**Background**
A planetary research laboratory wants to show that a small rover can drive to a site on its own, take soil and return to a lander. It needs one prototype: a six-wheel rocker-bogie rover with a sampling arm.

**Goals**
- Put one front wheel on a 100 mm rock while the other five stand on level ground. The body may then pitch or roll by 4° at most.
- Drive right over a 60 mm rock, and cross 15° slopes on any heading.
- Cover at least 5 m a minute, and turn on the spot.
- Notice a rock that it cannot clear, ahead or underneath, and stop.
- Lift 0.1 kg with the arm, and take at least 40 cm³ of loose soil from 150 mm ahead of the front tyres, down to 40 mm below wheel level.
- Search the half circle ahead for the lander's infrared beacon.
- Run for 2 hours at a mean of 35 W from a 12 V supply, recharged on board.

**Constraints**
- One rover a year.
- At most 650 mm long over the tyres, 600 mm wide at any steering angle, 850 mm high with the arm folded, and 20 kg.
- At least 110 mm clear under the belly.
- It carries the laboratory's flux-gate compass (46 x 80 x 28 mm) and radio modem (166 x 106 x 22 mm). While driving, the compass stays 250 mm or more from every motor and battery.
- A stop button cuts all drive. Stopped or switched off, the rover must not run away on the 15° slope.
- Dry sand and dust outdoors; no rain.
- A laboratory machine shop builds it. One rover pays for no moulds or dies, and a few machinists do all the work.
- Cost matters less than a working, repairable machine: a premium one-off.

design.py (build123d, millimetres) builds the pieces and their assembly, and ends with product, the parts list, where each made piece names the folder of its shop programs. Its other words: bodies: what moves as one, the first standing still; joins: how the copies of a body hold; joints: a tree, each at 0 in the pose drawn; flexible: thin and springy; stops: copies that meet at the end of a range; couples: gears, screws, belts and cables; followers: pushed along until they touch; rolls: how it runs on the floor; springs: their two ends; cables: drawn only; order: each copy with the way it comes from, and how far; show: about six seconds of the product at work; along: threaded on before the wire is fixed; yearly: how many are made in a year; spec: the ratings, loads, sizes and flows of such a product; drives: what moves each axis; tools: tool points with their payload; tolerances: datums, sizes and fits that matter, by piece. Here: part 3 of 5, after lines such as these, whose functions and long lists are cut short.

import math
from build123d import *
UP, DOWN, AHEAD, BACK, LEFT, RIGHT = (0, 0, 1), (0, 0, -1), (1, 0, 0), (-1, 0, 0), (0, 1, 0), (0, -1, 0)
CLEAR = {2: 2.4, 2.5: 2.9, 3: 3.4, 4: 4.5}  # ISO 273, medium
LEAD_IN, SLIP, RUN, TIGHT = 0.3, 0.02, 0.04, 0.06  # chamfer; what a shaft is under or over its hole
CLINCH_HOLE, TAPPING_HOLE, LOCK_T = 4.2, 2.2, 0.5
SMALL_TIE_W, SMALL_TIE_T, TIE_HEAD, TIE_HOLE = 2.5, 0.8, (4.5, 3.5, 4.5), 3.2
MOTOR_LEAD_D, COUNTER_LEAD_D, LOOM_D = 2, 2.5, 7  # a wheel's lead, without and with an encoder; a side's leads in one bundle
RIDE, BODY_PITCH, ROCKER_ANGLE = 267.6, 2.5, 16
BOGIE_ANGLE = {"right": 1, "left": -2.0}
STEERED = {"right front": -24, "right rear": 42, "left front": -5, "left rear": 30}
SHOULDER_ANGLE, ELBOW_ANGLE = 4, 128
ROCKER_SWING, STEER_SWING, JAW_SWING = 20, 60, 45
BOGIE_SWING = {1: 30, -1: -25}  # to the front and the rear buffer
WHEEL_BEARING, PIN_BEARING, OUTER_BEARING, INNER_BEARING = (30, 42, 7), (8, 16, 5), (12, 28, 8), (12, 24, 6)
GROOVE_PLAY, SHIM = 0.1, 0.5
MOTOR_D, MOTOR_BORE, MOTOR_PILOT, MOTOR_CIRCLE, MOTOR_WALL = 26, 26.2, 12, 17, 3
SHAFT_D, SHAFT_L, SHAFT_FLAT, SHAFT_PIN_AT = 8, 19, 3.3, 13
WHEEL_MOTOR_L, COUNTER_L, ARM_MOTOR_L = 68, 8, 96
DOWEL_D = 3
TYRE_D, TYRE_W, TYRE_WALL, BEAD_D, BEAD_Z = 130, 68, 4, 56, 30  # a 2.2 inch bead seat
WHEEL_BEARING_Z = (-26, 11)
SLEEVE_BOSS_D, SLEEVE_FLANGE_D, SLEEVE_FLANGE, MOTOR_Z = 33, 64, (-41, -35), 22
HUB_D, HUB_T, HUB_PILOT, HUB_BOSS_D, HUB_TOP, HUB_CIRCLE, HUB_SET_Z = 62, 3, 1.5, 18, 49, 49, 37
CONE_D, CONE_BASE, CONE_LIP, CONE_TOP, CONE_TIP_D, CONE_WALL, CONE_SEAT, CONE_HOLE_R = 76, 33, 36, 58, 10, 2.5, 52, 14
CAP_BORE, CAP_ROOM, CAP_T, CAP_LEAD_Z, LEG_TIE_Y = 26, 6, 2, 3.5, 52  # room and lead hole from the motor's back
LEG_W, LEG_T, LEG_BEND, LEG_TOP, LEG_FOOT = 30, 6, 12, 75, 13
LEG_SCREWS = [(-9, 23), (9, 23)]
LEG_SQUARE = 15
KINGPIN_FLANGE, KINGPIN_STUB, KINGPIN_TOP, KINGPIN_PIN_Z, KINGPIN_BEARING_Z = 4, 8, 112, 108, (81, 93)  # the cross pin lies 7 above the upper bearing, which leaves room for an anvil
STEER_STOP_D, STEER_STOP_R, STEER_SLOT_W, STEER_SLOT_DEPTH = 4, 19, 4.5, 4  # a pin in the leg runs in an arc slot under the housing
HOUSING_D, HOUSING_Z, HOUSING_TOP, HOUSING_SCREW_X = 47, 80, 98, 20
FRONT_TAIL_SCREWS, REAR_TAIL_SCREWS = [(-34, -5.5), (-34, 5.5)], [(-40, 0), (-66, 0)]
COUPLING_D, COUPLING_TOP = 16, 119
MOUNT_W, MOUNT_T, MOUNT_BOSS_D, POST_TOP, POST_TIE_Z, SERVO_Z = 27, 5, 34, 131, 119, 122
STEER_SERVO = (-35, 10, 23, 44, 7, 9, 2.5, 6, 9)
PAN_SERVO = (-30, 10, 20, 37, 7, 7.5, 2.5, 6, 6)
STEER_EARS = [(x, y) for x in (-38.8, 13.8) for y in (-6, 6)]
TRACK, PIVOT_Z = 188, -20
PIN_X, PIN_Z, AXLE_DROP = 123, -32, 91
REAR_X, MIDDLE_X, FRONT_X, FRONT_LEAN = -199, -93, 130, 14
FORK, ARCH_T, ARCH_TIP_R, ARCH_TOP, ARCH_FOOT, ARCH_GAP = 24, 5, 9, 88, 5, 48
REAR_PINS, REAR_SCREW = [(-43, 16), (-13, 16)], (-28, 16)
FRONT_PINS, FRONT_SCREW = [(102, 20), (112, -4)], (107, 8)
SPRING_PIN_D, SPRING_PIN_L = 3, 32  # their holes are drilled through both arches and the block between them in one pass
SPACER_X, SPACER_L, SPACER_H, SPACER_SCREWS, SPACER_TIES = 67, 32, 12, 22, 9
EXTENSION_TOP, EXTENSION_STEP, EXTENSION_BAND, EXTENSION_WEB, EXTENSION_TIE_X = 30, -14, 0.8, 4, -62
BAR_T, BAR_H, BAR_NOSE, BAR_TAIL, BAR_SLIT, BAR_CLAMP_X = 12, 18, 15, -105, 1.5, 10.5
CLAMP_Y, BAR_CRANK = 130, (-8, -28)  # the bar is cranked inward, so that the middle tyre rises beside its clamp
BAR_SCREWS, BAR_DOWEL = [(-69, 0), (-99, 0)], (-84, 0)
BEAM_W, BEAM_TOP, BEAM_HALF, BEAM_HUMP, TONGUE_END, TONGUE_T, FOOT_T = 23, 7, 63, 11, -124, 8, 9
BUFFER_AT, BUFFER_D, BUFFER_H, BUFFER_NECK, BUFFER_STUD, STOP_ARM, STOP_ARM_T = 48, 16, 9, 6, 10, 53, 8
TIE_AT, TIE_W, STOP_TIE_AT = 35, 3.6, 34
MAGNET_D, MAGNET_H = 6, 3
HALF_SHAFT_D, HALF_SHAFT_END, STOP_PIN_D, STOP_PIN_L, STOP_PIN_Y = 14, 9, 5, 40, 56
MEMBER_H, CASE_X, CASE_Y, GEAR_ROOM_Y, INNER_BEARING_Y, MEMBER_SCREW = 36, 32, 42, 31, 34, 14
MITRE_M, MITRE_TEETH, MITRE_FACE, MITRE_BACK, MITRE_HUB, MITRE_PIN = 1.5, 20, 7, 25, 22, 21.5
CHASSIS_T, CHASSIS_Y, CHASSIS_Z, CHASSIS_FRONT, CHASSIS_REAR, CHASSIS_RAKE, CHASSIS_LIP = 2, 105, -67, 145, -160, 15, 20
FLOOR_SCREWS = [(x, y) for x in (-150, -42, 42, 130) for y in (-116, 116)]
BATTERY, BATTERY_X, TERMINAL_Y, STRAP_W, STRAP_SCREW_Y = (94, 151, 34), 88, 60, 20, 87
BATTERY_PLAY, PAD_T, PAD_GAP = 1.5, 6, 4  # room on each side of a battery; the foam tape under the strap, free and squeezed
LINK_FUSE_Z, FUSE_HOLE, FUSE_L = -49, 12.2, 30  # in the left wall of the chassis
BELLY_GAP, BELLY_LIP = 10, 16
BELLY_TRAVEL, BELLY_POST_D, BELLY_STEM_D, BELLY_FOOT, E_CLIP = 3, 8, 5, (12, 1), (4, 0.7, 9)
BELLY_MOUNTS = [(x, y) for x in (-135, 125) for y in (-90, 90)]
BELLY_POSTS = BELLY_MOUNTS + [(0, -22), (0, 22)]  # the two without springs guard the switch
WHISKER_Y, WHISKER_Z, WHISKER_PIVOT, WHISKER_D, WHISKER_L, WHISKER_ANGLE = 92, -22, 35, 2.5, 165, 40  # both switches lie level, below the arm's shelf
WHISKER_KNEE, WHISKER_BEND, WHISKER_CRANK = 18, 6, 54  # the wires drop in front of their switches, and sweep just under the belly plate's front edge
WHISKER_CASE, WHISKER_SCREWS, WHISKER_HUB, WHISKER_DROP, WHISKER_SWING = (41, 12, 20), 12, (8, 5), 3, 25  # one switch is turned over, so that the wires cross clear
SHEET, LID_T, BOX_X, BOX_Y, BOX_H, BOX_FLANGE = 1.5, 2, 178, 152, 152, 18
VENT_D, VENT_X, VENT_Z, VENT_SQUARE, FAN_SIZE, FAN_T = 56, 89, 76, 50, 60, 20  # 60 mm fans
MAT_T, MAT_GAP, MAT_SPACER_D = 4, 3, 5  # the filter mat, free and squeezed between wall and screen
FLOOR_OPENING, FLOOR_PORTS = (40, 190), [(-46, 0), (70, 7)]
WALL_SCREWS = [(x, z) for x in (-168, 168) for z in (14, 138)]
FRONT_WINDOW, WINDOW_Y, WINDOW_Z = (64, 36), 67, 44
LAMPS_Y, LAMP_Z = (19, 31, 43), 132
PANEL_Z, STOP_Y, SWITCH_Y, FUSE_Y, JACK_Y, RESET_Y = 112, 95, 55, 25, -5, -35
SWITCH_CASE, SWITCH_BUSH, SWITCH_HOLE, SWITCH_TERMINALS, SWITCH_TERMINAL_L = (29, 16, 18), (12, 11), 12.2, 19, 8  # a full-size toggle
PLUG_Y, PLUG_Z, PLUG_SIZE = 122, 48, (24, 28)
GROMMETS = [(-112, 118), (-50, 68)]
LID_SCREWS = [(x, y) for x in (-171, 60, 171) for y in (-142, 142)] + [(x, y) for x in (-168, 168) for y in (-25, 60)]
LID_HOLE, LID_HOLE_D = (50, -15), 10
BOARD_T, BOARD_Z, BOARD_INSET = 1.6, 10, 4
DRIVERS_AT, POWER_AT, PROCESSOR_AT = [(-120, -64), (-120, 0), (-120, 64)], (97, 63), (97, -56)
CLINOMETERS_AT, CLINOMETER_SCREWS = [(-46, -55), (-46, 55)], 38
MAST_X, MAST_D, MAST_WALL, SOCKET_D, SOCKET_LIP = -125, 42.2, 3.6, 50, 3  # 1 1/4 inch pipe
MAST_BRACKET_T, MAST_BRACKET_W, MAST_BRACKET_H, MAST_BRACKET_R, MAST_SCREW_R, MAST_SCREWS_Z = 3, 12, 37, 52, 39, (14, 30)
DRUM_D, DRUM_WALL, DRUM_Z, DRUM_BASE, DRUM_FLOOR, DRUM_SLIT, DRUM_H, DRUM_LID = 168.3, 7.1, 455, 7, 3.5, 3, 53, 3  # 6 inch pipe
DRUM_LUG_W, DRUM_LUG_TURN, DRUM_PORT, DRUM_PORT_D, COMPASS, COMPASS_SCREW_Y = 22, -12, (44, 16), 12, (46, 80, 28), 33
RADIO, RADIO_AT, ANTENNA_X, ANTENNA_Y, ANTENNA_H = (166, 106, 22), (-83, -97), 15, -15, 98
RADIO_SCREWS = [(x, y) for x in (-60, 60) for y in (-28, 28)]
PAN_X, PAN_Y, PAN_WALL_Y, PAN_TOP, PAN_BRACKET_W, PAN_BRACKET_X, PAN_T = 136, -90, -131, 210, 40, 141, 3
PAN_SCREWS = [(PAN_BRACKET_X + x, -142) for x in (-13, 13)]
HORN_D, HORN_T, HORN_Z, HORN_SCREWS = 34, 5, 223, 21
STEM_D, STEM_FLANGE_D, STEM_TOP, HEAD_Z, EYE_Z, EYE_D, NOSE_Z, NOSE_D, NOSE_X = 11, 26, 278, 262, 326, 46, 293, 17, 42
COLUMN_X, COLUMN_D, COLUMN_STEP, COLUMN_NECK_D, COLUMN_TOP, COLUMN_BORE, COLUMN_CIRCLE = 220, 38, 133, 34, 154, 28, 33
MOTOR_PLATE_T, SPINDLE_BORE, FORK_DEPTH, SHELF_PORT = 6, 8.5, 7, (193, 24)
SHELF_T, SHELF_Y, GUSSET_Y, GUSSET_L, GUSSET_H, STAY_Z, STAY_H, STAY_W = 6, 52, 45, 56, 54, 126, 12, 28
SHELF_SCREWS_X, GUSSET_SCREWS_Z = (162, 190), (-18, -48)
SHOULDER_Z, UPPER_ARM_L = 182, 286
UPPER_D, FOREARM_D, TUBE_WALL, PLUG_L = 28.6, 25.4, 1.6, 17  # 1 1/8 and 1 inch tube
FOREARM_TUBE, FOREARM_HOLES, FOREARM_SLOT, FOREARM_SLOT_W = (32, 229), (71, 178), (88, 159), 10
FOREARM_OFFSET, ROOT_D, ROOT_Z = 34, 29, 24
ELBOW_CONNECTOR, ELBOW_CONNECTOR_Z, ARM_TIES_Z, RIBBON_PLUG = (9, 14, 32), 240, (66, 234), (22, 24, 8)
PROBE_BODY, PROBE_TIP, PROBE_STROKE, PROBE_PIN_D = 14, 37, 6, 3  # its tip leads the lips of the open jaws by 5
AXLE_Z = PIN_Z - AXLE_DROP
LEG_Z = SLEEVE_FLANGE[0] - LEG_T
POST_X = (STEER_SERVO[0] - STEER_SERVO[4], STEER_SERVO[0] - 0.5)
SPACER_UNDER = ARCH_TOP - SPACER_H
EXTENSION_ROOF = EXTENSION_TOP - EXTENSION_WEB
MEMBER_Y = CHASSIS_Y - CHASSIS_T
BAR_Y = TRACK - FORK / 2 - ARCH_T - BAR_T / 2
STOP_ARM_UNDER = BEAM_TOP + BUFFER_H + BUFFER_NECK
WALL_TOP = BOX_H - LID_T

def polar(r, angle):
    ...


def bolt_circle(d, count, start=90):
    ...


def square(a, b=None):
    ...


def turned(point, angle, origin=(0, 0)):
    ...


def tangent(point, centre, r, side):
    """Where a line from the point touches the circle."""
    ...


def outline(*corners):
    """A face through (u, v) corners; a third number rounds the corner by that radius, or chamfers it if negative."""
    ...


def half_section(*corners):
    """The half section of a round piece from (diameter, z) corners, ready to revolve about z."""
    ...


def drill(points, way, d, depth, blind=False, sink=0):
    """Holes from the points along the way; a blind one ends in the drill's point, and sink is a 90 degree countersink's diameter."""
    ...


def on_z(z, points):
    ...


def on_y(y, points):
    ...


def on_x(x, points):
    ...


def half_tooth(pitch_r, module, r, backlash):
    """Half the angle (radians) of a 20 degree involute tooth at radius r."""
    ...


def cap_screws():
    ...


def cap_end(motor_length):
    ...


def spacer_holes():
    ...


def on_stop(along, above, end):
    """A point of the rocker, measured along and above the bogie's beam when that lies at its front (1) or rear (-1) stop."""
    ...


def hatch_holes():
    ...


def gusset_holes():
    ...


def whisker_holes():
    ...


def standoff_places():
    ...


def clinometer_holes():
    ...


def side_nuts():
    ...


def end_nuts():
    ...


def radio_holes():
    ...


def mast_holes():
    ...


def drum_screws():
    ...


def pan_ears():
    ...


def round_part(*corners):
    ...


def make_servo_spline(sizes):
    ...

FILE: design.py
def make_servo_horn():
    spline = make_servo_spline(PAN_SERVO)
    with BuildPart() as part:
        add(spline)
        revolve(half_section((0, 3), (HORN_D, 3, -0.5), (HORN_D, 3 + HORN_T, -0.5), (7, 3 + HORN_T), (7, 5 + HORN_T, -LEAD_IN), (0, 5 + HORN_T)), Axis.Z)
        drill(on_z(3, bolt_circle(HORN_SCREWS, 2, 0)), UP, 2, HORN_T)
    return part.part


def make_mitre_gear():
    """Straight teeth on a 45 degree cone whose apex is the origin. The hole for its pin is reamed together with the half shaft's."""
    cone = MITRE_M * MITRE_TEETH / math.sqrt(2)
    toe, root = 1 - MITRE_FACE / cone, 1.25 * MITRE_M
    rho = lambda along, up: (math.sqrt(2) * (along + up), (along - up) / math.sqrt(2))
    flank = [(h, (cone + h) * math.sin(half_tooth(cone, MITRE_M, cone + h, 0.2))) for h in (-root - 0.3, -1.2, -0.5, 0.3, 0.9, MITRE_M)]
    ends = [Wire.make_polygon([(f * (cone + h) / math.sqrt(2), f * side * w, f * (cone - h) / math.sqrt(2)) for side, row in ((1, flank), (-1, flank[::-1])) for h, w in row]) for f in (toe, 1)]
    one = Solid.make_loft(ends, ruled=True)
    bore, heel, nose = OUTER_BEARING[0], rho(cone + 0.2, -root), rho(cone * toe - 0.2, -root * toe)
    with BuildPart() as part:
        revolve(half_section((bore, nose[1], -LEAD_IN), nose, heel, (heel[0] - 3, heel[1] + 1.5), (MITRE_HUB, heel[1] + 1.5), (MITRE_HUB, MITRE_BACK, -0.5), (bore, MITRE_BACK, -LEAD_IN)), Axis.Z)
        add([Rot(0, 0, k * 360 / MITRE_TEETH) * one for k in range(MITRE_TEETH)])
        drill([(0, MITRE_HUB / 2, MITRE_PIN)], RIGHT, DOWEL_D, MITRE_HUB)
    return part.part


def make_buffer():
    return round_part((0, -BUFFER_NECK - BUFFER_H), (BUFFER_D, -BUFFER_NECK - BUFFER_H, 2), (BUFFER_D, -BUFFER_NECK, 1), (8, -BUFFER_NECK), (8, 0), (4, 0), (4, BUFFER_STUD, -0.4), (0, BUFFER_STUD))


def make_cable_tie():
    under, half = LEG_TOP - AXLE_DROP, BEAM_W / 2
    with BuildPart() as part:
        with BuildSketch(Plane.YZ):
            add(outline((-half - 1, under - 1, 1), (half + 1, under - 1, 1), (half + 1, BEAM_TOP + 1, 1), (-half - 1, BEAM_TOP + 1, 1)))
            add(outline((-half, under), (half, under), (half, BEAM_TOP), (-half, BEAM_TOP)), mode=Mode.SUBTRACT)
        extrude(amount=TIE_W / 2, both=True)
        with Locations((0, 0, BEAM_TOP + 2)):
            Box(6, 7, 4)
    return part.part

def small_tie(corners, head, turn=0):
    """Drawn tight round the corners. Its head stands on the band at the point head, toward y turned by turn."""
    inside = outline(*corners)
    with BuildPart() as part:
        with BuildSketch():
            add(inside)
            offset(amount=SMALL_TIE_T)
            add(inside, mode=Mode.SUBTRACT)
        extrude(amount=SMALL_TIE_W / 2, both=True)
        with Locations(Pos(*head) * Rot(0, 0, turn)):
            Box(*TIE_HEAD, align=(Align.CENTER, Align.MIN, Align.CENTER))
    return part.part


def make_leg_tie():
    """Round the leg, and the lead on its inner face."""
    half, r = LEG_W / 2, COUNTER_LEAD_D / 2
    return small_tie([(-half, -LEG_T), (half, -LEG_T), (half, 0), (r, 2 * r), (-r, 2 * r), (-half, 0)], (half, -LEG_T / 2), -90)


def make_post_tie():
    """Round the servo mount's tail post, with the motor's lead on one side and the servo's on the other."""
    (rear, front), half, r = POST_X, MOUNT_W / 2, MOTOR_LEAD_D / 2
    side = [(front, half), ((rear + front) / 2 + r, half + 2 * r), ((rear + front) / 2 - r, half + 2 * r), (rear, half)]
    return small_tie(side + [(x, -y) for x, y in side[::-1]], (front, 0), -90)


def make_arch_tie():
    """Down through the spacer, round the loom, and up again."""
    r = LOOM_D / 2
    return small_tie([(-r, SPACER_UNDER - LOOM_D, r - 0.5), (r, SPACER_UNDER - LOOM_D, r - 0.5), (r, ARCH_TOP), (-r, ARCH_TOP)], (0, ARCH_TOP))


def make_extension_tie():
    """Through the roof of the upper pocket, round the rear leads on its edge, and over the loom; x runs toward the chassis."""
    hole, edge, top = SMALL_TIE_T / 2, FORK / 2 + MOTOR_LEAD_D, EXTENSION_TOP + LOOM_D
    return small_tie([(hole, EXTENSION_ROOF), (edge, EXTENSION_ROOF), (edge, EXTENSION_TOP + 1), (edge - 3, top, 3), (hole + 2, top, 3), (hole, EXTENSION_TOP + 1)], (FORK / 4 + 1, top))


def make_stop_tie():
    """Round the stop block's front arm, and the buffer's lead under it."""
    half = FORK / 2
    return small_tie([(-half, 0), (1 - half, -1.5), (half - 1, -1.5), (half, 0), (half, STOP_ARM_T), (-half, STOP_ARM_T)], (0, -1.5), 180)


def make_loom_tie():
    r = LOOM_D / 2
    return small_tie([(-r, -r, r - 0.5), (r, -r, r - 0.5), (r, r, r - 0.5), (-r, r, r - 0.5)], (0, r))


def block(size, radius, threads=(), way=UP):
    """A bought case that stands on z = 0, with blind M3 threads."""
    with BuildPart() as part:
        with BuildSketch():
            RectangleRounded(size[0], size[1], radius)
        extrude(amount=size[2])
        if threads:
            drill(threads, way, 3, 7)
    return part.part


def make_battery():
    case = block(BATTERY, 3)
    with BuildPart() as part:
        add(case)
        fillet(part.edges().group_by(Axis.Z)[-1], 2)
        with Locations(*[(-BATTERY[0] / 2, y, BATTERY[2] / 2) for y in (-TERMINAL_Y, TERMINAL_Y)]):
            Box(12, 4.8, 0.8)
    return part.part


def make_push_switch():
    with BuildPart() as part:
        revolve(half_section((0, -10), (9.5, -10), (9.5, 0), (7, 0), (7, 6), (4.06, 6), (4.06, 0), (5.6, 0), (5.6, -6), (0, -6)), Axis.Z)
        with Locations((0, -2.2, -12), (0, 2.2, -12)):
            Box(1.6, 0.6, 4)
    return part.part


def make_push_plunger():
    return round_part((0, -1.5), (5.4, -1.5), (5.4, 0), (4, 0), (4, CHASSIS_T + BELLY_GAP, 0.8), (0, CHASSIS_T + BELLY_GAP))


def make_reset_button():
    with BuildPart() as part:
        revolve(half_section((0, -10), (9.5, -10), (9.5, 0), (7, 0), (7, 6), (4, 6), (4, 11, 0.8), (0, 11)), Axis.Z)
        with Locations((0, -2.2, -12), (0, 2.2, -12)):
            Box(1.6, 0.6, 4)
    return part.part


def make_toggle_switch():
    (d, bush), depth = SWITCH_BUSH, SWITCH_CASE[2]
    with BuildPart() as part:
        revolve(half_section((0, 0), (d, 0), (d, bush, -0.5), (4.5, bush), (6, bush + 17, 2.5), (0, bush + 17)), Axis.Z)
        Box(*SWITCH_CASE, align=(Align.CENTER, Align.CENTER, Align.MAX))
        with Locations(*on_z(-depth, bolt_circle(SWITCH_TERMINALS, 2, 0))):  # screw terminals
            Box(3, 8, SWITCH_TERMINAL_L, align=(Align.CENTER, Align.CENTER, Align.MAX))
    return part.part


def make_whisker_switch():
    """The wire swings in a slot in its nose; the return spring and the contact are inside."""
    (length, width, height), (hub_d, hub_h), r, pivot = WHISKER_CASE, WHISKER_HUB, WHISKER_D / 2, (WHISKER_PIVOT, 0)
    rest, end = WHISKER_ANGLE, WHISKER_ANGLE + WHISKER_SWING
    with BuildPart() as part:
        extrude(outline((0, -width / 2), (length, -width / 2, 3), (length, width / 2, 3), (0, width / 2)), amount=height / 2, both=True)
        drill([(*pivot, -WHISKER_DROP - hub_h / 2 - SLIP)], UP, hub_d + 0.06, hub_h + 2 * SLIP)
        slot = outline(turned((0, -r), rest, pivot), turned((width, -r), rest, pivot), turned((width, r), end, pivot), turned((0, r), end, pivot))
        extrude(Plane.XY.offset(-WHISKER_DROP) * slot, amount=r + 0.25, both=True, mode=Mode.SUBTRACT)
        drill([(0, 0, k * WHISKER_SCREWS / 2) for k in (-1, 1)], AHEAD, 3, 7)
    return part.part


def make_whisker(way):
    """Its wire is cranked down; way is where down lies along z in its switch's own frame, since one switch is turned over."""
    pivot, (hub_d, hub_h), (c, s) = (WHISKER_PIVOT, 0, -WHISKER_DROP), WHISKER_HUB, polar(1, WHISKER_ANGLE)
    knee, r, drop = WHISKER_KNEE, WHISKER_BEND, WHISKER_CRANK
    q = r * (1 - math.sqrt(0.5))  # the middle of each bend, from its corner
    with BuildPart() as part:
        with Locations(pivot):
            Cylinder(hub_d / 2, hub_h)
        with BuildLine(Plane(origin=pivot, x_dir=(c, s, 0), z_dir=(s, -c, 0))):
            Line((0, 0), (knee - r, 0))
            ThreePointArc((knee - r, 0), (knee - q, way * q), (knee, way * r))
            Line((knee, way * r), (knee, way * (drop - r)))
            ThreePointArc((knee, way * (drop - r)), (knee + q, way * (drop - q)), (knee + r, way * drop))
            Line((knee + r, way * drop), (WHISKER_L, way * drop))
        with BuildSketch(Plane(origin=pivot, z_dir=(c, s, 0))):
            Circle(WHISKER_D / 2)
        sweep()
    return part.part


def make_stop_button():
    return round_part((0, -28), (20.5, -28), (20.5, -10), (22, -10), (22, 0), (27, 0), (27, 4), (16, 4), (16, 9), (30, 9), (30, 17, 5), (0, 17))


def make_fuse_holder():
    return round_part((0, -FUSE_L), (10, -FUSE_L), (10, -10), (12, -10), (12, 0), (15, 0), (15, 3), (12, 3), (12, 10, 1), (0, 10))


def make_charge_socket():
    return round_part((0, -13), (6.5, -13), (6.5, -8), (8, -8), (8, 0), (10, 0), (10, 2), (5.7, 2), (5.7, -7), (2, -7), (2, 0), (0, 0))


def make_lamp():
    with BuildPart() as part:
        revolve(half_section((0, 0), (5.8, 0), (5.8, 1), (5, 1), (5, 8.6, 2.4), (0, 8.6)), Axis.Z)
        with Locations((-1.25, 0, -2), (1.25, 0, -2)):
            Box(0.5, 0.5, 4)
    return part.part


def make_grommet(t, hole, bore):
    return round_part((bore, -t - 1.5), (hole + 3, -t - 1.5, 0.6), (hole + 3, -t), (hole, -t), (hole, 0), (hole + 3, 0), (hole + 3, 1.5, 0.6), (bore, 1.5))


def make_edge_strip():
    with BuildPart() as part:
        for z, t, over in ((-SHEET - 1, 1, 3), (-SHEET, SHEET, 0), (0, 1, 3)):
            with BuildSketch(Plane.XY.offset(z)):
                RectangleRounded(FRONT_WINDOW[0] + over, FRONT_WINDOW[1] + over, 1.5 + over / 2)
                RectangleRounded(FRONT_WINDOW[0] - 2, FRONT_WINDOW[1] - 2, 1, mode=Mode.SUBTRACT)
            extrude(amount=t)
    return part.part


def make_harness_plug():
    with BuildPart() as part:
        with BuildSketch():
            RectangleRounded(*PLUG_SIZE, 1)
        extrude(amount=-14)
        with BuildSketch():
            RectangleRounded(PLUG_SIZE[0] + 5, PLUG_SIZE[1] + 5, 1)
        extrude(amount=3)
        with BuildSketch():
            RectangleRounded(PLUG_SIZE[0] - 1, PLUG_SIZE[1] - 1, 1)
        extrude(amount=15)
        for k in (1, -1):  # the latches that spring out behind the wall
            edge = k * PLUG_SIZE[0] / 2
            extrude(Plane.XZ * outline((edge - k, -SHEET), (edge + 0.5 * k, -SHEET), (edge - k, -12)), amount=4, both=True)
    return part.part


def make_fan():
    with BuildPart() as part:
        with BuildSketch():
            RectangleRounded(FAN_SIZE, FAN_SIZE, 4)
            Circle(VENT_D / 2 + 0.5, mode=Mode.SUBTRACT)
        extrude(amount=FAN_T)
        drill(on_z(0, square(VENT_SQUARE)), UP, 3.5, FAN_T)
        with Locations((0, 0, FAN_T)):
            Cylinder(12, FAN_T - 2, align=(Align.CENTER, Align.CENTER, Align.MAX))
            Box(FAN_SIZE, 3, 2, align=(Align.CENTER, Align.CENTER, Align.MAX))
            Box(3, FAN_SIZE, 2, align=(Align.CENTER, Align.CENTER, Align.MAX))
        with Locations(*[Rot(0, 0, 10 + k * 360 / 7) * Pos(18, 0, 9) * Rot(45, 0, 0) for k in range(7)]):
            Box(17, 14, 1)
    return part.part


def make_clinometer():
    foot = block((24, CLINOMETER_SCREWS + 10, 3), 2)
    with BuildPart() as part:
        add(foot)
        with Locations((0, 0, 6)):
            Box(24, 22, 12)
        with Locations(Pos(0, 0, 30) * Rot(90, 0, 0)):
            Cylinder(25, 22)
        drill(on_z(0, bolt_circle(CLINOMETER_SCREWS, 2)), UP, CLEAR[3], 3)
    return part.part


def make_compass():
    return block(COMPASS, 3, on_z(0, bolt_circle(2 * COMPASS_SCREW_Y, 2)))


def make_radio():
    case = block(RADIO, 2, on_z(0, RADIO_SCREWS))
    with BuildPart() as part:
        add(case)
        fillet(part.edges().group_by(Axis.Z)[-1], 1.5)
        drill([(RADIO[0] / 2, ANTENNA_Y, RADIO[2] / 2)], BACK, 5, 6)
        with Locations((-RADIO[0] / 2, ANTENNA_Y, RADIO[2] / 2)):
            Box(12, 18, 8, mode=Mode.SUBTRACT)  # DE-9 socket
    return part.part


def make_radio_plug():
    with BuildPart() as part:
        extrude(outline((0, -16), (0, 16), (-14, 16, 2), (-28, 7, 1), (-28, -7, 1), (-14, -16, 2)), amount=6.5, both=True)
        Box(12, 18 + RUN, 8 + RUN)
    return part.part


def make_antenna_elbow():
    with BuildPart() as part:
        revolve(Plane.YZ * half_section((0, -6), (5, -6), (5, 0), (6, 0), (6, 3), (9, 3), (9, 9), (6, 9), (6, 12), (0, 12)), Axis.X)
        with Locations((ANTENNA_X, 0, 0)):
            Box(8, 8, 8)
    return part.part


def make_antenna():
    whip = round_part((0, 4), (11, 4, 1), (11, 10), (6, 42), (5.5, ANTENNA_H - 8), (7, ANTENNA_H - 7), (7, ANTENNA_H, 2), (0, ANTENNA_H))
    with BuildPart() as part:
        with Locations((ANTENNA_X, 0, 0)):
            add(whip)
    return part.part


def make_wide_receiver():
    return round_part((0, 0), (EYE_D - 10.2, 0), (EYE_D - 10.2, 14), (20, 14), (20, 20, 5), (0, 20))


def make_probe():
    guide, bore = PROBE_BODY - 4, PROBE_PIN_D + 0.06
    return round_part((0, -4.5), (3, -4.5, -0.3), (3, 0), (7, 0), (7, PROBE_BODY, -1), (bore, PROBE_BODY), (bore, guide), (5, guide), (5, guide - 1 - PROBE_STROKE), (0, guide - 1 - PROBE_STROKE))


def make_probe_pin():
    """Hardened, so that it bears the arm's whole push from the side."""
    guide = PROBE_BODY - 4
    return round_part((0, guide - 1), (4.8, guide - 1), (4.8, guide), (PROBE_PIN_D, guide), (PROBE_PIN_D, PROBE_TIP, 1.2), (0, PROBE_TIP))


def make_magnet(d, height):
    return round_part((0, 0), (d, 0, -0.15), (d, height, -0.15), (0, height))


def make_e_clip():
    root, t, d = E_CLIP
    with BuildPart() as part:
        with BuildSketch():
            Circle(d / 2)
            Circle(root / 2, mode=Mode.SUBTRACT)
            Rectangle(d, 0.8 * root, align=(Align.MIN, Align.CENTER), mode=Mode.SUBTRACT)
        extrude(amount=t)
    return part.part


def make_lead_clip():
    """Its tab lies on z = 0, and its loop runs along x."""
    with BuildPart() as part:
        with BuildSketch(Plane.YZ):
            add(outline((-3, 0), (5, 0), (5, 1), (-3, 1)))
            with Locations((5, 2)):
                Circle(2)
                Circle(1, mode=Mode.SUBTRACT)
        extrude(amount=2.5, both=True)
        drill([(0, 0, 0)], UP, CLEAR[2], 1)
    return part.part


def make_arm_tie(out, half):
    """Round the upper arm and what lies on its back, which stands so far out and is twice half wide."""
    r = UPPER_D / 2

    def band(over):
        corner = (-r - out - over, half + over)
        x, y = tangent(corner, (0, 0), r + over, -1)
        return [Circle(r + over, mode=Mode.PRIVATE), outline(corner, (corner[0], -corner[1]), (x, -y), (x, y))]

    with BuildPart() as part:
        with BuildSketch():
            add(band(SMALL_TIE_T))
            add(band(0), mode=Mode.SUBTRACT)
        extrude(amount=SMALL_TIE_W / 2, both=True)
    return part.part


def make_ribbon_plug():
    """Pushed over the motor's tags; z runs away from the motor's back."""
    width, height, t = RIBBON_PLUG
    with BuildPart() as part:
        with BuildSketch():
            add(outline((-width / 2, -5, 1), (width / 2, -5, 1), (width / 2, height - 5, 1), (-width / 2, height - 5, 1)))
        extrude(amount=t)
        with Locations((-7, 0, 0), (7, 0, 0)):
            Box(0.6 - RUN, 3, 7, mode=Mode.SUBTRACT)
    return part.part

# ---------------------------------------------------------------- where everything goes, and in which order

# The screws of the wheels, suspension and arm go in with medium thread lock.
PLACES, BODIES, JOINS, JOINTS, DRIVES, STOPS, ORDER = {}, {"chassis": []}, [], [], [], [], []


def nose_up(angle):
    return Rot(0, -angle, 0)


def facing(origin, z, x=None):
    return Location(Plane(origin=origin, z_dir=z, x_dir=x))


def spot(frame, point=(0, 0, 0)):
    return [round(v, 3) for v in (frame * Pos(*point)).position]


def heading(frame, way):
    return [round(v, 6) for v in ((frame * Pos(*way)).position - frame.position).normalized()]


def copy(piece, place, body):
    PLACES.setdefault(piece, []).append(place)
    name = f"{piece}-{len(PLACES[piece])}"
    BODIES.setdefault(body, []).append(name)
    return name


def step(steps, names, frame, way, travel):
    steps.append({"put": names, "from": heading(frame, way), "travel": travel} if steps else {"put": names})


def fit(steps, body, piece, place, way=UP, travel=40, **joins):
    """Puts one copy in from the given way of its own frame; a keyword such as press names what it is joined to."""
    name = copy(piece, place, body)
    step(steps, [name], place, way, travel)
    JOINS.extend([name, other, kind] for kind, others in joins.items() for other in ([others] if isinstance(others, str) else others))
    return name


def fit_by(steps, body, piece, place, frame, *moves):
    """Puts one copy in along several straight moves of the frame, listed from its place outward."""
    name = copy(piece, place, body)
    steps.append({"put": [name], "path": [[round(v * Vector(move).length, 3) for v in heading(frame, move)] for move in moves]})
    return name


def fasten(steps, body, piece, frame, points, way, travel=40, press=None, coming=None):
    """Puts screws, nuts or pins at the points of the frame, their z along the way; they come from that way too, or from coming."""
    names = [copy(piece, frame * facing(p, way), body) for p in points]
    step(steps, names, frame, coming or way, travel)
    JOINS.extend([name, other, "press"] for name in names for other in press or [])
    return names


def fasten_locked(steps, body, piece, d, frame, points, way, travel=40):
    """Screws that clamp only a thin layer have a lock washer under the head."""
    fasten(steps, body, f"Lock washer M{d}", frame, points, way, travel)
    fasten(steps, body, piece, frame * Pos(Vector(way) * LOCK_T), points, way, travel)


def fit_unit(steps, place, first, second, way=UP, travel=40):
    """Puts in the two parts of one bought unit, each a (piece, body)."""
    names = [copy(piece, place, body) for piece, body in (first, second)]
    step(steps, names, place, way, travel)
    return names


def fit_bearing(steps, size, place, inner_body, outer_body, way=UP, travel=40, on=None, into=None):
    inner, outer = fit_unit(steps, place, (f"Bearing {size} inner ring", inner_body), (f"Bearing {size} outer ring", outer_body), way, travel)
    JOINS.extend([ring, seat, "press"] for ring, seat in ((inner, on), (outer, into)) if seat)
    return inner, outer


def fit_group(steps, name, own_steps, frame, way, travel):
    steps.append({"group": name, "steps": own_steps})
    steps.append({"put": ["@" + name], "from": heading(frame, way), "travel": travel})


def tie(steps, body, piece, places, round_copy):
    names = [copy(piece, place, body) for place in places]
    JOINS.extend([name, round_copy, "tie"] for name in names)
    steps.append({"put": names, "in_place": "tied"})


def hinge(name, on, moves, frame, way, span=None, **more):
    JOINTS.append({"name": name, "type": "hinge", "on": on, "moves": moves, "at": spot(frame), "axis": heading(frame, way), **({"range": list(span)} if span else {}), **more})


def slide(name, on, moves, frame, way, travel, **more):
    JOINTS.append({"name": name, "type": "slide", "on": on, "moves": moves, "at": spot(frame), "axis": heading(frame, way), "range": [0, travel], **more})


def stop(joint, at, *between):
    STOPS.append({"joint": joint, "at": at, "between": list(between)})


def drive(joint, by, rated, peak, speed):
    DRIVES.append({"joint": joint, "by": by, "rated": rated, "peak": peak, "speed": speed, "brake": False})


BODY = Pos(0, 0, RIDE) * nose_up(BODY_PITCH)
AXLE = BODY * Pos(0, 0, PIVOT_Z)
SIDES = {"right": -1, "left": 1}
ROCKER = {side: AXLE * Pos(0, s * TRACK, 0) * nose_up(-s * ROCKER_ANGLE) for side, s in SIDES.items()}
BOGIE = {side: ROCKER[side] * Pos(PIN_X, 0, PIN_Z) * nose_up(BOGIE_ANGLE[side]) for side in SIDES}
UNIT, STEER, WHEEL = {}, {}, {}
for side, s in SIDES.items():
    for end, upright, turn in (("front", BOGIE[side] * Pos(FRONT_X, 0, -AXLE_DROP) * nose_up(FRONT_LEAN), 0), ("rear", ROCKER[side] * Pos(REAR_X, 0, AXLE_Z), 180)):
        UNIT[f"{side} {end}"] = upright * Rot(0, 0, turn)
        STEER[f"{side} {end}"] = upright * Rot(0, 0, STEERED[f"{side} {end}"])
        WHEEL[f"{side} {end}"] = STEER[f"{side} {end}"] * facing((0, 0, 0), (0, s, 0), (-s, 0, 0))
    WHEEL[f"{side} middle"] = BOGIE[side] * facing((MIDDLE_X, 0, -AXLE_DROP), (0, s, 0), (-s, 0, 0))
COLUMN = BODY * Pos(COLUMN_X, 0, 0)
SHOULDER = COLUMN * Pos(0, 0, SHOULDER_Z)
UPPER_ARM = SHOULDER * Rot(0, SHOULDER_ANGLE, 0)
ELBOW = UPPER_ARM * Pos(0, 0, UPPER_ARM_L)
ELBOW_YOKE = ELBOW * Rot(0, ELBOW_ANGLE - 90, 0)
FOREARM = ELBOW * Rot(0, ELBOW_ANGLE, 0) * Pos(-FOREARM_OFFSET, 0, 0)
SCOOP = FOREARM * Pos(0, 0, FOREARM_TUBE[1])
DRUM = BODY * Pos(MAST_X, 0, DRUM_Z)
DETECTOR = BODY * Pos(PAN_X, PAN_Y, 0)


def build_wheel(steps, corner, carrier, leg):
    """The motor lies in a fixed sleeve; the rim runs on two bearings round it and is driven through the hub."""
    at, wheel, own, rim_steps = WHEEL[corner], f"{corner} wheel", [], []
    motor, length, cap, cap_screw = (("Counting gearmotor", WHEEL_MOTOR_L + COUNTER_L, "Encoder cap", "Pan screw M2x20, thread lock") if "middle" in corner
                                     else ("Wheel gearmotor", WHEEL_MOTOR_L, "Motor cap", "Pan screw M2x12, thread lock"))
    sleeve = fit(own, carrier, "Motor sleeve", at)
    unit = fit_unit(own, at * Pos(0, 0, MOTOR_Z), (motor, carrier), (motor + " shaft", wheel), DOWN, 100)
    fasten(own, carrier, "Cap screw M2.5x8, thread lock", at, on_z(MOTOR_Z + MOTOR_WALL, bolt_circle(MOTOR_CIRCLE, 3)), UP)
    fit(own, carrier, "Dust ring", at * Pos(0, 0, SLEEVE_FLANGE[1]), travel=90, glue=sleeve)
    rim = fit(rim_steps, wheel, "Rim", at)
    for z, way in zip(WHEEL_BEARING_Z, (DOWN, UP)):
        fit_bearing(rim_steps, 6806, at * Pos(0, 0, z), carrier, wheel, way, into=rim)
    fit_group(own, f"{corner} rim", rim_steps, at, UP, 90)
    fit(own, carrier, "Circlip 30", at * Pos(0, 0, WHEEL_BEARING_Z[1] + WHEEL_BEARING[2] + GROOVE_PLAY / 2), snap=sleeve)
    tyre, _ = fit_unit(own, at, ("Tyre", wheel), ("Foam insert", wheel), travel=90)
    JOINS.append([tyre, rim, "glue"])
    fit(own, wheel, "Drive hub", at)
    fasten(own, wheel, "Button screw M3x8, thread lock", at, on_z(BEAD_Z + HUB_T, bolt_circle(HUB_CIRCLE, 3)), UP)
    fasten(own, wheel, "Set screw M4x5, thread lock", at, [(SHAFT_FLAT + 5, 0, HUB_SET_Z)], AHEAD, 70)
    fasten(own, wheel, "Set screw M4x5, thread lock", at, [(0, -SHAFT_D / 2 - 5, HUB_SET_Z)], RIGHT, 70)
    fit(own, wheel, "Hub cone", at)
    fasten(own, wheel, "Cone screw, thread lock", at, [(0, 0, CONE_SEAT)], UP)
    fit_group(steps, wheel, own, at, UP, 120)
    fasten(steps, carrier, "Cap screw M4x12, thread lock", at, on_z(LEG_Z, LEG_SCREWS), DOWN)
    fit(steps, carrier, cap, at, DOWN)
    fasten(steps, carrier, cap_screw, at, on_z(cap_end(length), cap_screws()), DOWN)
    tie(steps, carrier, "Leg tie", [at * facing((0, LEG_TIE_Y, LEG_Z), LEFT, AHEAD)], leg)  # it takes every pull off the motor's tags
    hinge(wheel, carrier, wheel, at, UP if "left" in corner else DOWN)
    drive(wheel, unit, 2, 4, 90)


def build_steering(steps, corner, carrier):
    """The kingpin carries the leg in two bearings; the servo above only turns it."""
    at, turning, leg, own, stem = UNIT[corner], STEER[corner], f"{corner} leg", [], []
    front = "front" in corner
    housing = fit(own, carrier, "Front steering housing" if front else "Rear steering housing", at)
    lower, _ = fit_bearing(own, 6001, at * Pos(0, 0, KINGPIN_BEARING_Z[0]), leg, carrier, into=housing)
    fit(own, carrier, "Kingpin spacer", at)
    upper, _ = fit_bearing(own, 6001, at * Pos(0, 0, KINGPIN_BEARING_Z[1]), leg, carrier, into=housing)
    bar = fit(stem, leg, "Wheel leg", WHEEL[corner])
    pin, = fasten(stem, leg, "Dowel 4x14", WHEEL[corner], [(0, LEG_TOP - LEG_T, -STEER_STOP_R)], LEFT, press=[bar])
    kingpin = fit(stem, leg, "Kingpin", turning, glue=[lower, upper])  # it slides in, with retaining compound
    fasten(stem, leg, "Button screw M3x10, thread lock", turning, on_z(LEG_TOP - LEG_T, square(LEG_SQUARE)), DOWN, 70)
    fit_group(own, leg, stem, at, DOWN, 50)
    coupling = fit(own, leg, "Coupling", turning)
    fasten(own, leg, "Dowel 3x16", turning, [(0, COUPLING_D / 2, KINGPIN_PIN_Z)], RIGHT, 60, press=[coupling])  # a vee anvil backs the coupling, so that the bearings take no force
    mount = fit(own, carrier, "Servo mount", at)
    fasten(own, carrier, "Cap screw M3x10, thread lock", at, on_z(HOUSING_TOP + MOUNT_T, bolt_circle(2 * HOUSING_SCREW_X, 2, 0)), UP, 50)
    hung = facing((0, 0, SERVO_Z), DOWN, AHEAD)
    unit = [copy("Steering servo", at * hung, carrier), copy("Steering servo spline", turning * hung, leg)]
    step(own, unit, at, UP, 40)
    fasten(own, carrier, "Pan screw M3x8", at, on_z(POST_TOP + STEER_SERVO[6], STEER_EARS), UP, 50)  # tightened once the spline has centred the servo
    fit_group(steps, f"{corner} steering", own, at, AHEAD, 110)
    fasten(steps, carrier, "Countersunk screw M4x14, thread lock", at, on_z(HOUSING_Z, FRONT_TAIL_SCREWS if front else REAR_TAIL_SCREWS), DOWN, 90)
    tie(steps, carrier, "Post tie", [at * Pos(0, 0, POST_TIE_Z)], mount)
    ends = [k * STEER_SWING - STEERED[corner] for k in (-1, 1)]
    hinge(f"{corner} steering", carrier, leg, at * Pos(0, 0, HOUSING_Z), UP, ends)
    for end in ends:
        stop(f"{corner} steering", end, pin, housing)
    drive(f"{corner} steering", unit, 2, 4, 60)
    return bar


def build_side(side, half_shaft):
    """A rocker with its bogie and three wheels, stacked on the inner arch on the bench and then pinned to its half shaft.
    The bogie's pin alone lines the arches up; the spring pins go in last, through holes that were drilled in the screwed-up stack."""
    s, at, beam_at, rocker, bogie = SIDES[side], ROCKER[side], BOGIE[side], f"{side} rocker", f"{side} bogie"
    own, rear_steps, stop_steps, beam_steps = [], [], [], []
    out, inward, face = (0, s, 0), (0, -s, 0), FORK / 2 + ARCH_T
    tilt = -s * ROCKER_ANGLE
    # The rocks and hollows under the wheels set these two joints.
    hinge(rocker, "chassis", rocker, at, RIGHT, (-ROCKER_SWING - tilt, ROCKER_SWING - tilt), holds_by="load")
    hinge(bogie, rocker, bogie, beam_at, RIGHT, [BOGIE_SWING[end] - BOGIE_ANGLE[side] for end in (-1, 1)], holds_by="load")
    inner_arch = fit(own, rocker, "Inner arch", at * Pos(0, -s * (face - ARCH_T / 2), 0))
    extension = fit(rear_steps, rocker, f"{side.capitalize()} extension", at)
    fasten(rear_steps, rocker, "Dowel 5x20", at, on_y(-s * (face - 10), [BAR_DOWEL]), inward, press=[extension])
    fit_group(own, f"{side} extension", rear_steps, at, out, 60)
    stop_block = fit(stop_steps, rocker, "Stop block", at)
    buffers = [fit(stop_steps, rocker, "Bogie buffer", at * Pos(*on_y(0, [on_stop(BUFFER_AT, STOP_ARM_UNDER, end)])[0]) * nose_up(BOGIE_SWING[end]), DOWN, 70) for end in (1, -1)]
    fit_group(own, f"{side} stop block", stop_steps, at, out, 40)
    fasten(own, rocker, "Button screw M4x12, thread lock", at, on_y(-s * face, [REAR_SCREW, FRONT_SCREW]), inward)
    spacer = fit(own, rocker, "Arch spacer", at, out)
    fasten(own, rocker, "Button screw M3x12, thread lock", at, on_y(-s * face, spacer_holes()), inward)

    beam = fit(beam_steps, bogie, "Bogie beam", beam_at)
    for k in (-1, 1):
        if k > 0:
            fit(beam_steps, rocker, "Bogie spacer", beam_at * facing((0, 0, 0), LEFT))
        fit_bearing(beam_steps, 688, beam_at * facing((0, k * (BEAM_W / 2 - PIN_BEARING[2]), 0), (0, k, 0)), rocker, bogie, into=beam)
        fit(beam_steps, bogie, "Magnet", beam_at * Pos(k * BUFFER_AT, 0, BEAM_TOP - MAGNET_H), glue=beam)
    fasten(beam_steps, bogie, "Dowel 8x12", beam_at, [(MIDDLE_X, 0, LEG_TOP - AXLE_DROP + 7)], DOWN, press=[beam])
    middle_leg = fit(beam_steps, bogie, "Wheel leg", WHEEL[f"{side} middle"], RIGHT)
    fasten(beam_steps, bogie, "Button screw M3x12, thread lock", beam_at, [(MIDDLE_X + x, y, LEG_TOP - LEG_T - AXLE_DROP) for x, y in square(LEG_SQUARE)], DOWN, 70)
    fit(own, rocker, "Bogie pin", beam_at * facing((0, -s * face, 0), out), DOWN, 60)
    fit(own, rocker, "Shim 8", beam_at * facing((0, -s * FORK / 2, 0), out))
    fit_group(own, bogie, beam_steps, at, out, 80)
    fit(own, rocker, "Shim 8", beam_at * facing((0, s * BEAM_W / 2, 0), out))
    outer_arch = fit(own, rocker, "Outer arch", at * Pos(0, s * (face - ARCH_T / 2), 0), out)
    fasten(own, rocker, "Button screw M4x12, thread lock", at, on_y(s * face, [REAR_SCREW, FRONT_SCREW]), out)
    fit(own, rocker, "Washer M4", beam_at * facing((0, s * face, 0), out))
    fasten_locked(own, rocker, "Button screw M4x10", 4, beam_at, [(0, s * (face + 0.8), 0)], out)
    for points, between in ((REAR_PINS, extension), (FRONT_PINS, stop_block)):
        fasten(own, rocker, "Spring pin 3x32", at, on_y(-s * SPRING_PIN_L / 2, points), out, 50, press=[outer_arch, between, inner_arch])
    bar_at, clamp_at = at * Pos(0, s * (BAR_Y - TRACK), 0) * Rot(90 + 90 * s, 0, 0), at * Pos(0, s * (CLAMP_Y - TRACK), 0)
    bar = fit(own, rocker, "Clamp bar", bar_at, LEFT)
    fasten(own, rocker, "Cap screw M4x20, thread lock", bar_at, on_y(BAR_T / 2, BAR_SCREWS), LEFT)
    tie(own, bogie, "Cable tie", [beam_at * Pos(k * TIE_AT, 0, 0) for k in (-1, 1)], beam)  # they hold the leads in the beam's inner pockets
    tie(own, rocker, "Arch tie", [at * facing((SPACER_X + k * SPACER_TIES / 2, 0, 0), AHEAD, LEFT) for k in (-1, 1)], spacer)
    tie(own, rocker, "Extension tie", [at * facing((EXTENSION_TIE_X, 0, 0), (-s, 0, 0), inward)], extension)
    tie(own, rocker, "Stop tie", [at * Pos(PIN_X, 0, PIN_Z) * nose_up(BOGIE_SWING[1]) * facing((STOP_TIE_AT, 0, STOP_ARM_UNDER), AHEAD, LEFT)], stop_block)
    for buffer, end in zip(buffers, (1, -1)):
        stop(bogie, BOGIE_SWING[end] - BOGIE_ANGLE[side], beam, buffer)

    rear_leg, front_leg = build_steering(own, f"{side} rear", rocker), build_steering(own, f"{side} front", bogie)
    for place, carrier, leg in (("rear", f"{side} rear leg", rear_leg), ("middle", bogie, middle_leg), ("front", f"{side} front leg", front_leg)):
        build_wheel(own, f"{side} {place}", carrier, leg)
    fit_group(ORDER, f"{side} side", own, at, out, 120)
    fasten(ORDER, rocker, "Dowel 3x18", clamp_at, [(0, 0, -BAR_H / 2)], UP, 60, press=[half_shaft, bar])
    fasten(ORDER, rocker, "Cap screw M3x25", clamp_at, [(BAR_CLAMP_X, 0, -BAR_H / 2)], DOWN)
    fasten(ORDER, rocker, "Lock nut M3", clamp_at, [(BAR_CLAMP_X, 0, BAR_H / 2)], UP)


def build_differential():
    """Two mitre gears on the half shafts and two idlers between them: the body keeps the mean of the rockers' angles."""
    own, shafts, gears = [], {}, {}
    member = fit(own, "chassis", "Cross member", AXLE)
    for end, k in (("front", 1), ("rear", -1)):  # each is held against its wall while the shaft is pushed through it
        at = AXLE * facing((0, 0, 0), (k, 0, 0), LEFT) * Rot(0, 0, 180 / MITRE_TEETH - ROCKER_ANGLE)
        gears[end] = fit_by(own, f"{end} idler", "Mitre gear", at, AXLE, (-3 * k, 0, 0), (0, 0, 60))
        hinge(f"{end} idler", "chassis", f"{end} idler", at, UP)
    idler_shaft = fit(own, "chassis", "Idler shaft", AXLE * facing((0, 0, 0), AHEAD), travel=100)
    for k in (1, -1):
        fit(own, "chassis", "Circlip 12", AXLE * facing((k * (CASE_X + GROOVE_PLAY / 2), 0, 0), (k, 0, 0)), snap=idler_shaft)
    for side, s in SIDES.items():
        rocker, shaft_steps = f"{side} rocker", []
        at = AXLE * nose_up(-s * ROCKER_ANGLE) * facing((0, 0, 0), (0, s, 0), (-s, 0, 0))
        gears[side] = fit_by(own, rocker, "Mitre gear", at, AXLE, (0, s * (GEAR_ROOM_Y - MITRE_BACK - 1), 0), (0, 0, 60))
        shafts[side] = shaft = fit(shaft_steps, rocker, "Half shaft", at)
        fit_bearing(shaft_steps, 6901, at * Pos(0, 0, INNER_BEARING_Y), rocker, "chassis", DOWN, on=shaft)
        fit_bearing(shaft_steps, 6001, at * Pos(0, 0, MEMBER_Y - OUTER_BEARING[2]), rocker, "chassis", travel=60, on=shaft, into=member)
        fit(shaft_steps, rocker, "Circlip 12", at * Pos(0, 0, MEMBER_Y + GROOVE_PLAY / 2), travel=60, snap=shaft)
        fit_group(own, f"{side} half shaft", shaft_steps, at, UP, 110)
        fasten(own, rocker, "Dowel 3x20", at, [(0, -10, MITRE_PIN)], LEFT, 50, press=[shaft])
        pin, = fasten(own, rocker, "Dowel 5x40", at, [(0, -STOP_PIN_L / 2, STOP_PIN_Y)], LEFT, 60, press=[shaft])
        for end in (1, -1):
            stop(rocker, end * ROCKER_SWING + s * ROCKER_ANGLE, pin, member)
    fit_group(ORDER, "differential", own, AXLE, UP, 70)
    for s in SIDES.values():
        fasten_locked(ORDER, "chassis", "Button screw M4x10", 4, AXLE, on_y(s * CHASSIS_Y, square(2 * MEMBER_SCREW)), (0, s, 0), 80)
    return shafts, gears

def build_chassis():
    tray, floor, under = fit(ORDER, "chassis", "Chassis", BODY), CHASSIS_Z + CHASSIS_T, CHASSIS_Z - BELLY_GAP - SHEET
    straps = square(2 * BATTERY_X, 2 * STRAP_SCREW_Y)
    fasten(ORDER, "chassis", "Clinch nut", BODY, on_z(-CHASSIS_T, FLOOR_SCREWS) + on_z(CHASSIS_Z, straps), DOWN, 80, press=[tray])
    fasten(ORDER, "chassis", "Clinch nut", BODY, on_z(floor, hatch_holes()), UP, 80, press=[tray])
    fit(ORDER, "chassis", "Link fuse", BODY * facing((0, CHASSIS_Y, LINK_FUSE_Z), LEFT, UP), travel=50)
    fasten(ORDER, "chassis", "Panel nut M12", BODY, [(0, CHASSIS_Y - CHASSIS_T, LINK_FUSE_Z)], RIGHT, 50)
    fit_unit(ORDER, BODY * facing((0, 0, floor), DOWN, AHEAD), ("Belly switch", "chassis"), ("Belly switch plunger", "belly plunger"), DOWN, 80)
    fasten(ORDER, "chassis", "Panel nut M7", BODY, [(0, 0, CHASSIS_Z)], DOWN)
    for k, (x, y) in enumerate(BELLY_POSTS):  # posts and springs stay in the floor when the belly plate is taken off
        own, foot = [], BODY * Pos(x, y, CHASSIS_Z - BELLY_GAP)
        post = fit(own, "belly", "Belly post", foot)
        if (x, y) in BELLY_MOUNTS:
            fit(own, "chassis", "Belly spring", foot * Pos(0, 0, BELLY_FOOT[1]))
            fit_group(ORDER, f"belly post {k + 1}", own, BODY, DOWN, 40)
        else:
            step(ORDER, [post], BODY, DOWN, 40)
        clip = fit(ORDER, "belly", "E-clip", BODY * Pos(x, y, floor), BACK, 12, snap=post)
    for s in SIDES.values():
        fit(ORDER, "chassis", "Gusset", BODY * Pos(0, s * GUSSET_Y, 0), AHEAD)
    for side, s in SIDES.items():
        at, whisker = BODY * Pos(CHASSIS_FRONT, s * WHISKER_Y, WHISKER_Z) * Rot(90 + 90 * s, 0, 0), f"{side} whisker"
        unit = fit_unit(ORDER, at, ("Whisker switch", "chassis"), (f"{side.capitalize()} whisker", whisker), AHEAD, 170)
        hinge(whisker, "chassis", whisker, at * Pos(WHISKER_PIVOT, 0, -WHISKER_DROP), UP, (0, WHISKER_SWING), holds_by="load")  # a rock ahead pushes it back
        for end in (0, WHISKER_SWING):
            stop(whisker, end, *unit)
    fasten_locked(ORDER, "chassis", "Cap screw M3x8", 3, BODY, on_x(CHASSIS_FRONT - CHASSIS_T, gusset_holes() + whisker_holes()), BACK)
    fit(ORDER, "chassis", "Arm shelf", BODY)
    fasten(ORDER, "chassis", "Shelf grommet", BODY, on_z(0, [(COLUMN_X, 0), SHELF_PORT]), UP)
    fasten(ORDER, "chassis", "Countersunk screw M3x12, thread lock", BODY, [(x, y, 0) for x in SHELF_SCREWS_X for y in (-GUSSET_Y, GUSSET_Y)], UP)
    bays = [BODY * Rot(0, 0, turn) * Pos(BATTERY_X, 0, CHASSIS_Z) for turn in (0, 180)]
    for bay in bays:
        strap = fit(ORDER, "chassis", "Battery strap", bay * Pos(0, 0, CHASSIS_T), travel=80)
        fit(ORDER, "chassis", "Battery pad", bay * Pos(0, 0, BATTERY[2] + PAD_GAP - PAD_T), DOWN, 60, glue=strap)
    fasten(ORDER, "chassis", "Pan screw M3x6", BODY, on_z(floor + SHEET, straps), UP, 80)
    for bay in bays:
        fit(ORDER, "chassis", "Battery", bay, DOWN, 60)
        fit(ORDER, "chassis", "Battery hatch", bay * Pos(0, 0, -CHASSIS_T), DOWN)
    fasten(ORDER, "chassis", "Pan screw M3x6", BODY, on_z(CHASSIS_Z - CHASSIS_T, hatch_holes()), DOWN)
    fit(ORDER, "belly", "Belly plate", BODY, DOWN)
    fasten_locked(ORDER, "belly", "Button screw M3x6", 3, BODY, on_z(under, BELLY_POSTS), DOWN)
    slide("belly", "chassis", "belly", BODY * Pos(0, 0, under), UP, BELLY_TRAVEL, holds_by="load")  # a rock under the rover lifts it against the switch
    slide("belly switch", "chassis", "belly plunger", BODY * Pos(0, 0, floor), UP, BELLY_TRAVEL)
    stop("belly", 0, clip, tray)
    stop("belly", BELLY_TRAVEL, post, tray)


def fit_end_wall(steps, piece, way):
    wall = fit(steps, "chassis", piece, BODY)
    fasten(steps, "chassis", "Clinch nut", BODY, [(x, y, WALL_TOP - SHEET) for x, y in end_nuts() if way * x > 0], DOWN, 20, press=[wall])
    for s in SIDES.values():
        fasten(steps, "chassis", "Clinch nut", BODY, on_y(s * (BOX_Y - 2 * SHEET), [p for p in WALL_SCREWS if way * p[0] > 0]), (0, -s, 0), 20, press=[wall])
    return wall


def build_box():
    own, front, rear = [], [], []
    body = fit(own, "chassis", "Box body", BODY)
    fasten(own, "chassis", "Clinch nut", BODY, on_z(WALL_TOP - SHEET, side_nuts()), DOWN, 20, press=[body])
    fasten(own, "chassis", "Standoff", BODY, on_z(0, standoff_places()), UP, press=[body], coming=DOWN)
    fasten(own, "chassis", "Clinch nut", BODY, on_z(0, clinometer_holes()), DOWN, press=[body])
    fasten(own, "chassis", "Wall grommet", BODY, on_z(SHEET, FLOOR_PORTS), UP)
    for at, turn in zip(CLINOMETERS_AT, (0, 90)):
        fit(own, "chassis", "Clinometer", BODY * Pos(*at, SHEET) * Rot(0, 0, turn), travel=160)
    fasten(own, "chassis", "Pan screw M3x6", BODY, on_z(SHEET + 3, clinometer_holes()), UP, 160)
    for side, s in SIDES.items():  # two fans on the left draw filtered air in, so that it flows outward at every other opening
        for x in (-VENT_X, VENT_X):
            vent = BODY * facing((x, s * (BOX_Y - SHEET), VENT_Z), (0, -s, 0), AHEAD)
            fasten(own, "chassis", "Mat spacer", vent, on_z(0, square(VENT_SQUARE)), UP, 20)
            fit(own, "chassis", "Filter mat", vent * Pos(0, 0, MAT_GAP - MAT_T))
            fit(own, "chassis", "Vent screen", vent * Pos(0, 0, MAT_GAP))
            if side == "left":
                fit(own, "chassis", "Fan", vent * Pos(0, 0, MAT_GAP + SHEET))
            fasten(own, "chassis", "Pan screw M3x35" if side == "left" else "Pan screw M3x12", vent, on_z(-SHEET, square(VENT_SQUARE)), DOWN)
            fasten(own, "chassis", "Lock nut M3", vent, on_z(MAT_GAP + SHEET + FAN_T * (side == "left"), square(VENT_SQUARE)), UP, 20)
    for piece, at in [*zip(("Wheel driver board", "Arm driver board", "Wheel driver board"), DRIVERS_AT), ("Power board", POWER_AT), ("Processor board", PROCESSOR_AT)]:
        fit(own, "chassis", piece, BODY * Pos(*at, BOARD_Z), travel=160)
    fasten(own, "chassis", "Pan screw M3x6", BODY, on_z(BOARD_Z + BOARD_T, standoff_places()), UP, 160)

    wall = fit_end_wall(front, "Front wall", 1)
    fit(front, "chassis", "Edge strip", BODY * facing((BOX_X, WINDOW_Y, WINDOW_Z), AHEAD, LEFT))
    for y in LAMPS_Y:
        fit(front, "chassis", "Lamp", BODY * facing((BOX_X - SHEET - 1, y, LAMP_Z), AHEAD), DOWN, glue=wall)
    fit_group(own, "front wall", front, BODY, AHEAD, 120)
    wall = fit_end_wall(rear, "Rear wall", -1)
    for piece, y, nut in (("Stop button", STOP_Y, "Panel nut M22"), ("Fuse holder", FUSE_Y, "Panel nut M12"), ("Charge socket", JACK_Y, "Panel nut M8")):
        fit(rear, "chassis", piece, BODY * facing((-BOX_X, y, PANEL_Z), BACK, UP), travel=50)
        fasten(rear, "chassis", nut, BODY, [(SHEET - BOX_X, y, PANEL_Z)], AHEAD, 50)
    for piece, y, nut in (("Main switch", SWITCH_Y, "Panel nut M12"), ("Reset button", RESET_Y, "Panel nut M7")):
        fit(rear, "chassis", piece, BODY * facing((SHEET - BOX_X, y, PANEL_Z), BACK, UP), DOWN)
        fasten(rear, "chassis", nut, BODY, [(-BOX_X, y, PANEL_Z)], BACK)
    for y, z in GROMMETS:
        fit(rear, "chassis", "Wall grommet", BODY * facing((-BOX_X, y, z), BACK))
    for s in SIDES.values():
        fit(rear, "chassis", "Harness plug", BODY * facing((-BOX_X, s * PLUG_Y, PLUG_Z), BACK, LEFT), snap=wall)
    fit_group(own, "rear wall", rear, BODY, BACK, 60)
    for s in SIDES.values():
        fasten_locked(own, "chassis", "Pan screw M3x6", 3, BODY, on_y(s * BOX_Y, WALL_SCREWS), (0, s, 0))
    fit_group(ORDER, "box", own, BODY, UP, 40)
    fasten(ORDER, "chassis", "Pan screw M3x6", BODY, on_z(SHEET, FLOOR_SCREWS), UP, 160)


def build_lid():
    own, mast, top = [], [], BODY * Pos(0, 0, BOX_H)
    foot = top * Pos(MAST_X, 0, 0)
    lid = fit(own, "chassis", "Lid", BODY * Pos(0, 0, WALL_TOP))
    fasten(own, "chassis", "Clinch nut", BODY, on_z(WALL_TOP, mast_holes()), DOWN, press=[lid])
    fit(own, "chassis", "Lid plug", top * Pos(*LID_HOLE, 0))
    fit(own, "chassis", "Foot socket", foot)
    brackets = [foot * Rot(0, 0, turn) for turn in (45, 135, 225, 315)]
    for at in brackets:
        fit(own, "chassis", "Mast bracket", at)
    fasten(own, "chassis", "Brass screw M3x8", top, on_z(MAST_BRACKET_T, mast_holes()), UP)
    base = fit(mast, "chassis", "Drum base", DRUM)
    head = fit(mast, "chassis", "Head socket", DRUM, DOWN, glue=base)
    fit(mast, "chassis", "Compass", DRUM * Pos(0, 0, DRUM_FLOOR))
    fasten(mast, "chassis", "Brass screw M3x8", DRUM, on_z(0, bolt_circle(2 * COMPASS_SCREW_Y, 2)), DOWN)
    ring = fit(mast, "chassis", "Drum ring", DRUM * Pos(0, 0, DRUM_BASE + DRUM_SLIT))
    fasten(mast, "chassis", "Brass screw M3x16", DRUM, on_z(0, drum_screws()), DOWN)
    fit(mast, "chassis", "Drum lid", DRUM * Pos(0, 0, DRUM_BASE + DRUM_SLIT + DRUM_H), glue=ring)
    fit(mast, "chassis", "Mast", foot * Pos(0, 0, SOCKET_LIP), DOWN, glue=head)
    fit_group(own, "mast", mast, BODY, UP, 120)
    for at in brackets:
        fasten(own, "chassis", "Tapping screw", at, [(SOCKET_D / 2 + MAST_BRACKET_T, 0, z) for z in MAST_SCREWS_Z], AHEAD, 60)
    radio_at = top * Pos(*RADIO_AT, 0)
    aerial_at = radio_at * Pos(RADIO[0] / 2, ANTENNA_Y, RADIO[2] / 2)
    radio, *aerial = [copy(piece, at, "chassis") for piece, at in (("Radio", radio_at), ("Antenna elbow", aerial_at), ("Antenna", aerial_at))]
    step(own, [radio, *aerial], BODY, UP, 40)
    fasten_locked(own, "chassis", "Pan screw M3x8", 3, BODY, on_z(WALL_TOP, radio_holes()), DOWN)
    fit(own, "chassis", "Radio plug", radio_at * Pos(-RADIO[0] / 2, ANTENNA_Y, RADIO[2] / 2), BACK, press=radio)
    fit_group(ORDER, "lid", own, BODY, UP, 40)
    fasten(ORDER, "chassis", "Pan screw M3x6", top, on_z(0, LID_SCREWS), UP)

    own, servo_top = [], PAN_TOP + PAN_SERVO[5] + PAN_SERVO[6]
    fit(own, "chassis", "Detector bracket", BODY)
    unit = fit_unit(own, DETECTOR * Pos(0, 0, servo_top) * Rot(0, 0, 90), ("Detector servo", "chassis"), ("Detector servo horn", "detector"), travel=50)
    fasten(own, "chassis", "Pan screw M3x10", BODY, on_z(PAN_TOP - PAN_T, pan_ears()), DOWN)
    fasten(own, "chassis", "Lock nut M3", BODY, on_z(PAN_TOP + PAN_SERVO[6], pan_ears()), UP, 5)
    stem = fit(own, "detector", "Detector stem", DETECTOR)
    fasten(own, "detector", "Cap screw M2x8", DETECTOR, on_z(HORN_Z + HORN_T + 3, bolt_circle(HORN_SCREWS, 2)), UP, 60)
    head = fit(own, "detector", "Detector head", DETECTOR, glue=stem)
    fit(own, "detector", "Wide receiver", DETECTOR * facing((0, 0, EYE_Z), AHEAD), glue=head)
    fit(own, "detector", "Narrow receiver", DETECTOR * facing((NOSE_X - 24, 0, NOSE_Z), AHEAD), glue=head)
    fit_group(ORDER, "detector", own, BODY, UP, 40)
    fasten_locked(ORDER, "chassis", "Pan screw M3x10", 3, top, on_z(PAN_T, PAN_SCREWS), UP, 80)
    hinge("detector", "chassis", "detector", DETECTOR * Pos(0, 0, servo_top), UP, (-90, 90))
    drive("detector", unit, 0.2, 0.3, 60)
